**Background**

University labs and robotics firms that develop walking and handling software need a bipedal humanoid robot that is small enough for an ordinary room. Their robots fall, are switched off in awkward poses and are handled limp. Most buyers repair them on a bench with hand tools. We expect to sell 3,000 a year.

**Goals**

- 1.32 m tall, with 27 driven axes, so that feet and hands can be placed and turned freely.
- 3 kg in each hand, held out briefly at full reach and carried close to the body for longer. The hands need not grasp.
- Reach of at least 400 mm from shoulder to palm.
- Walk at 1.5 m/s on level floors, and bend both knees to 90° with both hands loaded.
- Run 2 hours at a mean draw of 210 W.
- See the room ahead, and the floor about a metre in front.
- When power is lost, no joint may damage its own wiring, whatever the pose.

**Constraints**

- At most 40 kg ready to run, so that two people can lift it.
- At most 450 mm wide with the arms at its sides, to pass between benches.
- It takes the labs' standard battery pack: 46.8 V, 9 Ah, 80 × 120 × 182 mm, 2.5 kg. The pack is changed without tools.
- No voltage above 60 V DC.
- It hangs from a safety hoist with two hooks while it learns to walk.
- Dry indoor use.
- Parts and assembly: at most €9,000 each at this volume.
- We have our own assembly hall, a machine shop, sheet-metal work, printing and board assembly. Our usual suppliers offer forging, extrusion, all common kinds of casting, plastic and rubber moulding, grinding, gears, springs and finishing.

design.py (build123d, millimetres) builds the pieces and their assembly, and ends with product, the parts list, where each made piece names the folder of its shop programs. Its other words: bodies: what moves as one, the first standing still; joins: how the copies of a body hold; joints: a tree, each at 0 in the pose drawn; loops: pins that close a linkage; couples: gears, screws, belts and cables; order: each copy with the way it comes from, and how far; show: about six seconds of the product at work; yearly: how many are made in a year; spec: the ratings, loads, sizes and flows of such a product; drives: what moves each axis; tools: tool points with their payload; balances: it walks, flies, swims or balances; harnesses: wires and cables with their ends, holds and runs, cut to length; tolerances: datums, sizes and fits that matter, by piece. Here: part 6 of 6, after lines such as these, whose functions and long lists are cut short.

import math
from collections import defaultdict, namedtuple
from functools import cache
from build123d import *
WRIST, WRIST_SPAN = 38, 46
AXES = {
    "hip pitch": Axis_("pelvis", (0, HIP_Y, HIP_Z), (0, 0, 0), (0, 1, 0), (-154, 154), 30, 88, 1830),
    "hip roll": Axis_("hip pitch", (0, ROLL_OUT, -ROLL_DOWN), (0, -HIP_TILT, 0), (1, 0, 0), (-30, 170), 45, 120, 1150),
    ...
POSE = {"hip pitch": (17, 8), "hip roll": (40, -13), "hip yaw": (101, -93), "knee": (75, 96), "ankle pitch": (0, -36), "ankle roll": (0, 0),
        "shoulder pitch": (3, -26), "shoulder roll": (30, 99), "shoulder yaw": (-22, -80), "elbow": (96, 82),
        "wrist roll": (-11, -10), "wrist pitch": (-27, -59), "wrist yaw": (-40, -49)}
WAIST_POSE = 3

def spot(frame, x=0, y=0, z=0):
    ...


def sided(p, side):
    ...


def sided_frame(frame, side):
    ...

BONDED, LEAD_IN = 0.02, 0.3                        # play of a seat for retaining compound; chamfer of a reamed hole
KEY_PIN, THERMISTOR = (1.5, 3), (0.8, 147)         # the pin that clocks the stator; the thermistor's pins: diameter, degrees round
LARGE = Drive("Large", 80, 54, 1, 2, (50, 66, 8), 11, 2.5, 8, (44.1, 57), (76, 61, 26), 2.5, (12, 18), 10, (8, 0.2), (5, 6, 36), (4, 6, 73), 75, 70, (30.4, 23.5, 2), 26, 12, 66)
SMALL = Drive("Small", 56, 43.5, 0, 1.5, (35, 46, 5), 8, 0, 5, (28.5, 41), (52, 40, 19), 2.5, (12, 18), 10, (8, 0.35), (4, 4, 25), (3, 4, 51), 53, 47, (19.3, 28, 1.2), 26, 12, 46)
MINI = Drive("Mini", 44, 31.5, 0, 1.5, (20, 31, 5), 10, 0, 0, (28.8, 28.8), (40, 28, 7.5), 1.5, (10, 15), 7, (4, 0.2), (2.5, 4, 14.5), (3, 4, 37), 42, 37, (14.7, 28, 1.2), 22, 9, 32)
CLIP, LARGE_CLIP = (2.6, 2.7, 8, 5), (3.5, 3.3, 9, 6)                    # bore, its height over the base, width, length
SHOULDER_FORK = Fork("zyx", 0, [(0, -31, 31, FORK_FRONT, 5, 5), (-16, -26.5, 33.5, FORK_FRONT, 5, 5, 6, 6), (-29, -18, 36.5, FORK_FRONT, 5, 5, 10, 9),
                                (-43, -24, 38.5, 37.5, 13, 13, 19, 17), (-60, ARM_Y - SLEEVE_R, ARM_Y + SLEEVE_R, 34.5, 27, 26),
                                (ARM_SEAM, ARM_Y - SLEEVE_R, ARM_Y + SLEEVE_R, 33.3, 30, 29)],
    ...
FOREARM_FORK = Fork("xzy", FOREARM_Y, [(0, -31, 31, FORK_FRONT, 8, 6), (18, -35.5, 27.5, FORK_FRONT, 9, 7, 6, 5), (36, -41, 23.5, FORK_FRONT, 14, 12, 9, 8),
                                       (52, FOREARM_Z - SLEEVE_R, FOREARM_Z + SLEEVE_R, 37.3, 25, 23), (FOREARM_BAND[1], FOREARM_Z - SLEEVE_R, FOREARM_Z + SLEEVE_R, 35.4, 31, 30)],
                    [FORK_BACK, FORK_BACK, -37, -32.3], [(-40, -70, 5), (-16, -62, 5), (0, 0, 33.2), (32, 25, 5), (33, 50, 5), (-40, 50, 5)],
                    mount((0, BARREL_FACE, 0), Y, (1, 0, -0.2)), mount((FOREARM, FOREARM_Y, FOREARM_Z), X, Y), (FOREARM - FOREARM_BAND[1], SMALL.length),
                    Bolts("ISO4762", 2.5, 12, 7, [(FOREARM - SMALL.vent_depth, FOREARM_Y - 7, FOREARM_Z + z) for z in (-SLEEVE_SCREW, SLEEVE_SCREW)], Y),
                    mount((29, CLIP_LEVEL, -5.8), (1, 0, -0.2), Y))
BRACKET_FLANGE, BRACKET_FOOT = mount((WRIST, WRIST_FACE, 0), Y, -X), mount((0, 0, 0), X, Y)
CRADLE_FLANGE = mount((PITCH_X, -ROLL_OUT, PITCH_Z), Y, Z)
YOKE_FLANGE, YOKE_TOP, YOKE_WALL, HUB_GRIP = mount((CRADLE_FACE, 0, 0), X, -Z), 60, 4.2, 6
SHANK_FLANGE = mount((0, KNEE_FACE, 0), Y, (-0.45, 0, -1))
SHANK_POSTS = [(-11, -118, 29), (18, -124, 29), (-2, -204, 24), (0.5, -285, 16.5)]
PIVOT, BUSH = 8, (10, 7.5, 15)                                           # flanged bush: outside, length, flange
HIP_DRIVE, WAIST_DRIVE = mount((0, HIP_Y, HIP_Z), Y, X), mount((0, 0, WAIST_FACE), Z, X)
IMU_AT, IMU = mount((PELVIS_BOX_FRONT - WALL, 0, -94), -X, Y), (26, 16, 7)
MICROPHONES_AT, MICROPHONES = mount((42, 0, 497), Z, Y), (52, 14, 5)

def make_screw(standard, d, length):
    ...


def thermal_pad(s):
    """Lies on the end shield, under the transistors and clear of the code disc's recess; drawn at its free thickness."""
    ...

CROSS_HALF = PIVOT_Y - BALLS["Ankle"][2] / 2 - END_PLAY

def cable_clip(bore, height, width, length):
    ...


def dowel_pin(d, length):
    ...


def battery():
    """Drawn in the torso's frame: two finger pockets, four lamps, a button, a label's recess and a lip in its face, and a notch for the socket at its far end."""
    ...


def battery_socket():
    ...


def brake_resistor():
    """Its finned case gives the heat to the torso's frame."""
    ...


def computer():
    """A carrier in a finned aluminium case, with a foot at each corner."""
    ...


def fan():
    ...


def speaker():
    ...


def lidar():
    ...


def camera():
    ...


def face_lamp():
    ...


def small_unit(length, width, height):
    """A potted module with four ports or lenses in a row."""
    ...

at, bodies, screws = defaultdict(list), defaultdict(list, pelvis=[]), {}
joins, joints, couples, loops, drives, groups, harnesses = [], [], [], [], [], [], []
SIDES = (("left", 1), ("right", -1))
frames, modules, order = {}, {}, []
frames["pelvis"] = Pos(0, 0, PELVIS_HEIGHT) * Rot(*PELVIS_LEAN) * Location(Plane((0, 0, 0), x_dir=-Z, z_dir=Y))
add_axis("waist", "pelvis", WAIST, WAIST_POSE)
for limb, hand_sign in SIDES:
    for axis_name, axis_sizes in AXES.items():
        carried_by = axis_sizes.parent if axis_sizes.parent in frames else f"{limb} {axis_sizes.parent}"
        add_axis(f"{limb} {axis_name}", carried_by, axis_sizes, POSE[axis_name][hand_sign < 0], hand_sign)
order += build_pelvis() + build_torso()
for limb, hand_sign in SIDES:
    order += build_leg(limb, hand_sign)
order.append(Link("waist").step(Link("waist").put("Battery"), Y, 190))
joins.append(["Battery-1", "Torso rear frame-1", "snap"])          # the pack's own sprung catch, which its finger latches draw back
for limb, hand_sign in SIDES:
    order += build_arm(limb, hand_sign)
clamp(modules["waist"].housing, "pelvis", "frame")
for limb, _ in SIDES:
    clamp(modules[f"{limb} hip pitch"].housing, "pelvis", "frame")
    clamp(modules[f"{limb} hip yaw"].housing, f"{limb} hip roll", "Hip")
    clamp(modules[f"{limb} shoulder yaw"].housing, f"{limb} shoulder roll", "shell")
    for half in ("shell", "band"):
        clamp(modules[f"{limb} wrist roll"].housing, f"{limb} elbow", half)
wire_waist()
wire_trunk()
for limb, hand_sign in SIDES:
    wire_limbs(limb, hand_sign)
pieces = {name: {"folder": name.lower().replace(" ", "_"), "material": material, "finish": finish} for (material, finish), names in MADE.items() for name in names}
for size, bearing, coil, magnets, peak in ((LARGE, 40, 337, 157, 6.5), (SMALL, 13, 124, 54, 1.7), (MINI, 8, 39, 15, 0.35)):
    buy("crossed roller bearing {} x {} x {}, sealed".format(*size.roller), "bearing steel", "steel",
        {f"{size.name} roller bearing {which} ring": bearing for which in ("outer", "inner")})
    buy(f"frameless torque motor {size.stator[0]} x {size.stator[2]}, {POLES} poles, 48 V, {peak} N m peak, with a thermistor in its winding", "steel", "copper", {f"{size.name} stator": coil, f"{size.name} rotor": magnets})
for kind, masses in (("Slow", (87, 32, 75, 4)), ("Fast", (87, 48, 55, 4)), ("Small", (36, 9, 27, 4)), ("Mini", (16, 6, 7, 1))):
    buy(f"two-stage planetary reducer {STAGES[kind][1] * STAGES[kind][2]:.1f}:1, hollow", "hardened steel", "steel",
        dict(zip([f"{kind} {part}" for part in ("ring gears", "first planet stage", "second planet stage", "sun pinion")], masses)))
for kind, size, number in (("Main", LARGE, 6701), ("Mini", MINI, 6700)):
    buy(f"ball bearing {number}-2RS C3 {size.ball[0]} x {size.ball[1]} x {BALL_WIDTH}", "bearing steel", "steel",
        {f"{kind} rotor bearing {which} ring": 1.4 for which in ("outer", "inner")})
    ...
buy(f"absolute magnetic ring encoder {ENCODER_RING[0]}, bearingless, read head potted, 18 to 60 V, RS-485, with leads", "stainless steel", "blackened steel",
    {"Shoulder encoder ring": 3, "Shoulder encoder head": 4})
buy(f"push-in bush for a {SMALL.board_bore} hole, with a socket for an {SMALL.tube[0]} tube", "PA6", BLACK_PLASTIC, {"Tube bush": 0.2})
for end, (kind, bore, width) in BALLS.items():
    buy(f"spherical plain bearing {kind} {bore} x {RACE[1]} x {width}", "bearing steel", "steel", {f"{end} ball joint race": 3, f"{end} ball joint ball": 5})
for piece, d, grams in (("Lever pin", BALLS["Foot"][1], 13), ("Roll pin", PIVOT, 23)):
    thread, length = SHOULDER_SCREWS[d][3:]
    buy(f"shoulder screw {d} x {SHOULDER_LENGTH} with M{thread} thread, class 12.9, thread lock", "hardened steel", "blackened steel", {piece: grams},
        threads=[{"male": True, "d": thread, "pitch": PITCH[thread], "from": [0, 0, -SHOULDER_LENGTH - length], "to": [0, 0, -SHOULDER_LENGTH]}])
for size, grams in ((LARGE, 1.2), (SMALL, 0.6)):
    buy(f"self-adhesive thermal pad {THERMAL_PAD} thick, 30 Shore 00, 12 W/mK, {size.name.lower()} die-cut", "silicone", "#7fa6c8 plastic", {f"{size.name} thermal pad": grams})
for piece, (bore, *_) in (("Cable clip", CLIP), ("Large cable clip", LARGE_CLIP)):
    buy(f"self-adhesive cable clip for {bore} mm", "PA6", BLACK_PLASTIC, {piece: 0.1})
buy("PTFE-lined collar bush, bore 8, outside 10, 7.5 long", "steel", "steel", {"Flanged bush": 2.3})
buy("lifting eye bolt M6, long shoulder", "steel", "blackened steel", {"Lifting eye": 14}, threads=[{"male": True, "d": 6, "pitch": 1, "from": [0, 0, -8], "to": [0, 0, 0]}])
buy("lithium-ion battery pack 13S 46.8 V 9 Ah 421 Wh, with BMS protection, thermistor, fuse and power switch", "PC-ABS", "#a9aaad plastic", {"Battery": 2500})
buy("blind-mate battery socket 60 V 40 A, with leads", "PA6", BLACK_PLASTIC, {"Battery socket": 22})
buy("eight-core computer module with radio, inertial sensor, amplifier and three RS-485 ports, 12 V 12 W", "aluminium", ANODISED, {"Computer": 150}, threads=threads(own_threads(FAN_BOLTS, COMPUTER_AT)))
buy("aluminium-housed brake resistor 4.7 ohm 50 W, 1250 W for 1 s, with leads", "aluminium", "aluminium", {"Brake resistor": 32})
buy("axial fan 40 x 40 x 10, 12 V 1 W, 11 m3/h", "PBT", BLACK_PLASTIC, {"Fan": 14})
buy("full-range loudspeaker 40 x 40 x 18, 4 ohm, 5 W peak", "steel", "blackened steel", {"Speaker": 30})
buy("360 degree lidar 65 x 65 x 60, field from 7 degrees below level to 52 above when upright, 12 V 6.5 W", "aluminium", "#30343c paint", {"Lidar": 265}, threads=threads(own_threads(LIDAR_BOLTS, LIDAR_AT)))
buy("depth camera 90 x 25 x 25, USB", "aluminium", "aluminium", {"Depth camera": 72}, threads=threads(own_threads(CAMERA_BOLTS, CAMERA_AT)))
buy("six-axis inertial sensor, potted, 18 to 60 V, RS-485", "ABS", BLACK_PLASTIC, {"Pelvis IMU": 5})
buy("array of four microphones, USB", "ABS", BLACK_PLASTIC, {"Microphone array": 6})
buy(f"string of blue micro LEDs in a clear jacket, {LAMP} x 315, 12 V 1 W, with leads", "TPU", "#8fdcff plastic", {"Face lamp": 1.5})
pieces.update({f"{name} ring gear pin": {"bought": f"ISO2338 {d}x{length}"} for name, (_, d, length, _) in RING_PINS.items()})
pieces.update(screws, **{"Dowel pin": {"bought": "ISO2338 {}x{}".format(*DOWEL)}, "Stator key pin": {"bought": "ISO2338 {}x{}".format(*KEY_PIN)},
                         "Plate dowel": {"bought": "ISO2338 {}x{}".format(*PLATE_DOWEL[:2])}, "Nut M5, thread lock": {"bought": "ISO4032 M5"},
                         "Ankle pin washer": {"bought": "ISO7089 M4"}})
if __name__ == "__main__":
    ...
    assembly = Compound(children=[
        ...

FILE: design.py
        *[place * battery() for place in at["Battery"]],  # Battery
        *[place * battery_socket() for place in at["Battery socket"]],  # Battery socket
        *[place * computer() for place in at["Computer"]],  # Computer
        *[place * brake_resistor() for place in at["Brake resistor"]],  # Brake resistor
        *[place * fan() for place in at["Fan"]],  # Fan
        *[place * speaker() for place in at["Speaker"]],  # Speaker
        *[place * lidar() for place in at["Lidar"]],  # Lidar
        *[place * camera() for place in at["Depth camera"]],  # Depth camera
        *[place * small_unit(*MICROPHONES) for place in at["Microphone array"]],  # Microphone array

        *[place * face_lamp() for place in at["Face lamp"]],  # Face lamp
        *[place * cable_clip(*CLIP) for place in at["Cable clip"]],  # Cable clip
        *[place * cable_clip(*LARGE_CLIP) for place in at["Large cable clip"]],  # Large cable clip
        *[place * thermal_pad(LARGE) for place in at["Large thermal pad"]],  # Large thermal pad
        *[place * thermal_pad(SMALL) for place in at["Small thermal pad"]],  # Small thermal pad
        *[place * dowel_pin(*KEY_PIN) for place in at["Stator key pin"]],  # Stator key pin
        *[place * small_unit(*IMU) for place in at["Pelvis IMU"]],  # Pelvis IMU
        *[place * make_screw("ISO7380", 3, 6) for place in at["Button screw M3x6, nylon patch"]],  # Button screw M3x6, nylon patch
        *[place * make_screw("ISO7380", 3, 6) for place in at["Button screw M3x6, thread lock"]],  # Button screw M3x6, thread lock
        *[place * make_screw("ISO7380", 3, 8) for place in at["Button screw M3x8, nylon patch"]],  # Button screw M3x8, nylon patch
        *[place * make_screw("ISO7380", 3, 8) for place in at["Button screw M3x8, thread lock"]],  # Button screw M3x8, thread lock
        *[place * make_screw("ISO7380", 3, 20) for place in at["Button screw M3x20, thread lock"]],  # Button screw M3x20, thread lock
        *[place * make_screw("ISO7380", 4, 8) for place in at["Button screw M4x8, thread lock"]],  # Button screw M4x8, thread lock
        *[place * make_screw("ISO7380", 5, 16) for place in at["Button screw M5x16, thread lock"]],  # Button screw M5x16, thread lock
        *[place * make_screw("ISO7380", 5, 8) for place in at["Button screw M5x8, thread lock"]],  # Button screw M5x8, thread lock
        *[place * make_screw("ISO4762", 2.5, 12) for place in at["Cap screw M2.5x12, nylon patch"]],  # Cap screw M2.5x12, nylon patch
        *[place * make_screw("ISO4762", 2.5, 12) for place in at["Cap screw M2.5x12, thread lock"]],  # Cap screw M2.5x12, thread lock
        *[place * make_screw("ISO4762", 2.5, 8) for place in at["Cap screw M2.5x8, nylon patch"]],  # Cap screw M2.5x8, nylon patch
        *[place * make_screw("ISO4762", 2.5, 8) for place in at["Cap screw M2.5x8, thread lock"]],  # Cap screw M2.5x8, thread lock
        *[place * make_screw("ISO4762", 2, 12) for place in at["Cap screw M2x12, nylon patch"]],  # Cap screw M2x12, nylon patch
        *[place * make_screw("ISO4762", 2, 5) for place in at["Cap screw M2x5, thread lock"]],  # Cap screw M2x5, thread lock
        *[place * make_screw("ISO4762", 3, 16) for place in at["Cap screw M3x16, thread lock"]],  # Cap screw M3x16, thread lock
        *[place * make_screw("ISO4762", 3, 20) for place in at["Cap screw M3x20, thread lock"]],  # Cap screw M3x20, thread lock
        *[place * make_screw("ISO4762", 3, 30) for place in at["Cap screw M3x30, thread lock"]],  # Cap screw M3x30, thread lock
        *[place * make_screw("ISO4762", 3, 40) for place in at["Cap screw M3x40, thread lock"]],  # Cap screw M3x40, thread lock
        *[place * make_screw("ISO4762", 3, 5) for place in at["Cap screw M3x5, thread lock"]],  # Cap screw M3x5, thread lock
        *[place * make_screw("ISO4762", 4, 12) for place in at["Cap screw M4x12, thread lock"]],  # Cap screw M4x12, thread lock
        *[place * make_screw("ISO4762", 4, 16) for place in at["Cap screw M4x16, thread lock"]],  # Cap screw M4x16, thread lock
        *[place * make_screw("ISO4762", 4, 55) for place in at["Cap screw M4x55, thread lock"]],  # Cap screw M4x55, thread lock
        *[place * make_screw("ISO4762", 4, 6) for place in at["Cap screw M4x6, thread lock"]],  # Cap screw M4x6, thread lock
        *[place * make_screw("ISO4762", 4, 65) for place in at["Cap screw M4x65, thread lock"]],  # Cap screw M4x65, thread lock
        *[place * make_screw("ISO4762", 5, 16) for place in at["Cap screw M5x16, thread lock"]],  # Cap screw M5x16, thread lock
        *[place * make_screw("ISO4762", 5, 30) for place in at["Cap screw M5x30, thread lock"]],  # Cap screw M5x30, thread lock
        *[place * make_screw("ISO10642", 3, 8) for place in at["Countersunk screw M3x8, thread lock"]],  # Countersunk screw M3x8, thread lock
        *[place * make_screw("ISO10642", 4, 10) for place in at["Countersunk screw M4x10, thread lock"]],  # Countersunk screw M4x10, thread lock
        *[place * make_screw("ISO10642", 4, 12) for place in at["Countersunk screw M4x12, thread lock"]],  # Countersunk screw M4x12, thread lock
        *[place * make_screw("ISO10642", 5, 10) for place in at["Countersunk screw M5x10, thread lock"]],  # Countersunk screw M5x10, thread lock
        *[place * make_screw("ISO10642", 5, 12) for place in at["Countersunk screw M5x12, thread lock"]],  # Countersunk screw M5x12, thread lock
        *[place * make_screw("TAPPING", 2.9, 13) for place in at["Tapping screw 2.9x13"]],  # Tapping screw 2.9x13
    ])


def seat(d, z, band):
    return {"at": [0, 0, z], "d": d, "size": [-band / 2, band / 2], "ra": 0.8}


def flat_seat(p):
    return {"at": Vector(p), "place": 0.03}


# The seats of bearings, end shields and clamps are finish-turned and gauged.
tolerances = {"Neck flange": {"features": [seat(SMALL.roller[0] - BONDED, 1 - SMALL.roller_back, 0.016)]},
              "Thigh hub": {"features": [seat(LARGE.od - 0.04, HUB_GRIP / 2, 0.03)]}}
for size, band in ((LARGE, 0.02), (SMALL, 0.018), (MINI, 0.016)):
    tolerances[f"{size.name} housing"] = {"features": [seat(size.roller[1] + BONDED, 1 - size.roller_back, band), seat(size.od - 0.04, -size.roller_back, 0.03),
                                                       seat(size.stator[0] + 1, -size.shield_front - 1, 0.03)]}
    tolerances[f"{size.name} flange"] = {"features": [seat(size.roller[0] - BONDED, 1 - size.roller_back, band)]}
    tolerances[f"{size.name} end shield"] = {"features": [seat(size.stator[0] + 1.06, -size.length, 0.03), seat(size.ball[1] + 0.01, 2 - size.hub_front, 0.012)]}
    # The journals are held to the lower side, 0 to 0.011 over the bearings' bore.
    tolerances[f"{size.name} rotor shaft"] = {"features": [{**seat(size.ball[0] + 0.01, z, 0), "size": [-0.01, 0.001]} for z in (-size.gears_back - 2, 2 - size.hub_front)]}

# The faces that set the end play of the ankle's pitch pivot
tolerances["Ankle cross"] = {"features": [flat_seat((0, CROSS_HALF * side, PIVOT - 2)) for _, side in SIDES]}
for name, side in SIDES:
    post_x, post_z, post_half = SHANK_POSTS[-1]
    on_post = Vector(post_x, post_half, post_z + 3)
    tolerances[f"{name.title()} shank core"] = {"features": [flat_seat(sided(on_post, way)) for way in (1, -1)]}
    for plate, way in (("outer", side), ("inner", -side)):
        tolerances[f"{name.title()} shank {plate} plate"] = {"features": [flat_seat(sided(on_post, way))]}

# The holes for the carriers' pins, in flanges and links, are reamed in a jig that sits on the pilot.
PINNED = [*[(f"{name} flange", size, Pos(0, 0, -size.roller_back)) for name, size in (("Large", LARGE), ("Small", SMALL), ("Neck", SMALL), ("Mini", MINI))],
          ("Wrist bracket", MINI, BRACKET_FLANGE), ("Wrist bracket", SMALL, BRACKET_FOOT), ("Hip yoke", LARGE, YOKE_FLANGE), ("Thigh hub", LARGE, Location()),
          ("Ankle crank", SMALL, Location()), ("Waist bracket", LARGE, WAIST_DRIVE),
          *[(f"{name.title()} {link}", size, sided_frame(frame, side)) for name, side in SIDES
            for link, size, frame in (("fork front shell", SMALL, SHOULDER_FORK.flange), ("forearm outer shell", SMALL, FOREARM_FORK.flange),
                                      ("hip cradle", LARGE, CRADLE_FLANGE), ("shank outer plate", LARGE, SHANK_FLANGE))]]
for piece, size, face in PINNED:
    zone = 0.035 if "shank" in piece else 0.02             # the long plates hold less; the diamond pins and the pilot's play take it up
    tolerances.setdefault(piece, {"features": []})["features"] += [{"at": spot(face, x, y, 1), "position": zone} for x, y in size.dog_pins()]

STRETCH, KICK, DRAW_UP = (24, 6, 0, 25, 18, -8), (24, 12, 0, 120, -30, 8), (24, 65, 80, 115, -30, 0)
SPREAD, REACH, PULL, WAVE = (16, 70, -85, 90, 0, 0, 0), (-10, 127, -100, 100, -70, 25, 20), (18, 65, -115, 35, 60, -20, -25), (8, 90, -135, 20, 70, 45, 35)


def posture(waist, legs, arms, seconds):
    move = {f"{name} {axis}": angle - POSE[axis][side < 0] for (name, side), leg, arm in zip(SIDES, legs, arms) for axis, angle in zip(AXES, leg + arm)}
    return {"move": {"waist": waist - WAIST_POSE, **move}, "seconds": seconds}


product = {
    "name": "Bipedal humanoid robot",
    "yearly": 3000,
    "pieces": pieces, "bodies": bodies, "joins": joins, "joints": joints, "couples": couples, "loops": loops, "drives": drives,
    "order": groups + order, "harnesses": harnesses,
    "tools": [{"on": f"{name.title()} hand-1", "at": spot(frames[f"{name} wrist yaw"], WRIST + 45), "payload_kg": 3} for name, _ in SIDES],
    "balances": True, "tolerances": tolerances,
    "show": [posture(4, (KICK, STRETCH), (SPREAD, SPREAD), 1.4), posture(6, (DRAW_UP, STRETCH), (PULL, REACH), 1.2), posture(3, (STRETCH, DRAW_UP), (REACH, PULL), 1.4),
             posture(6, (KICK, STRETCH), (SPREAD, SPREAD), 1), posture(4, (STRETCH, KICK), (WAVE, WAVE), 1), {"move": {d["joint"]: 0 for d in drives}, "seconds": 1.4}],
    "spec": {"grams": 35000, "volts": 46.8, "watts": 210, "run_hours": 2},
}
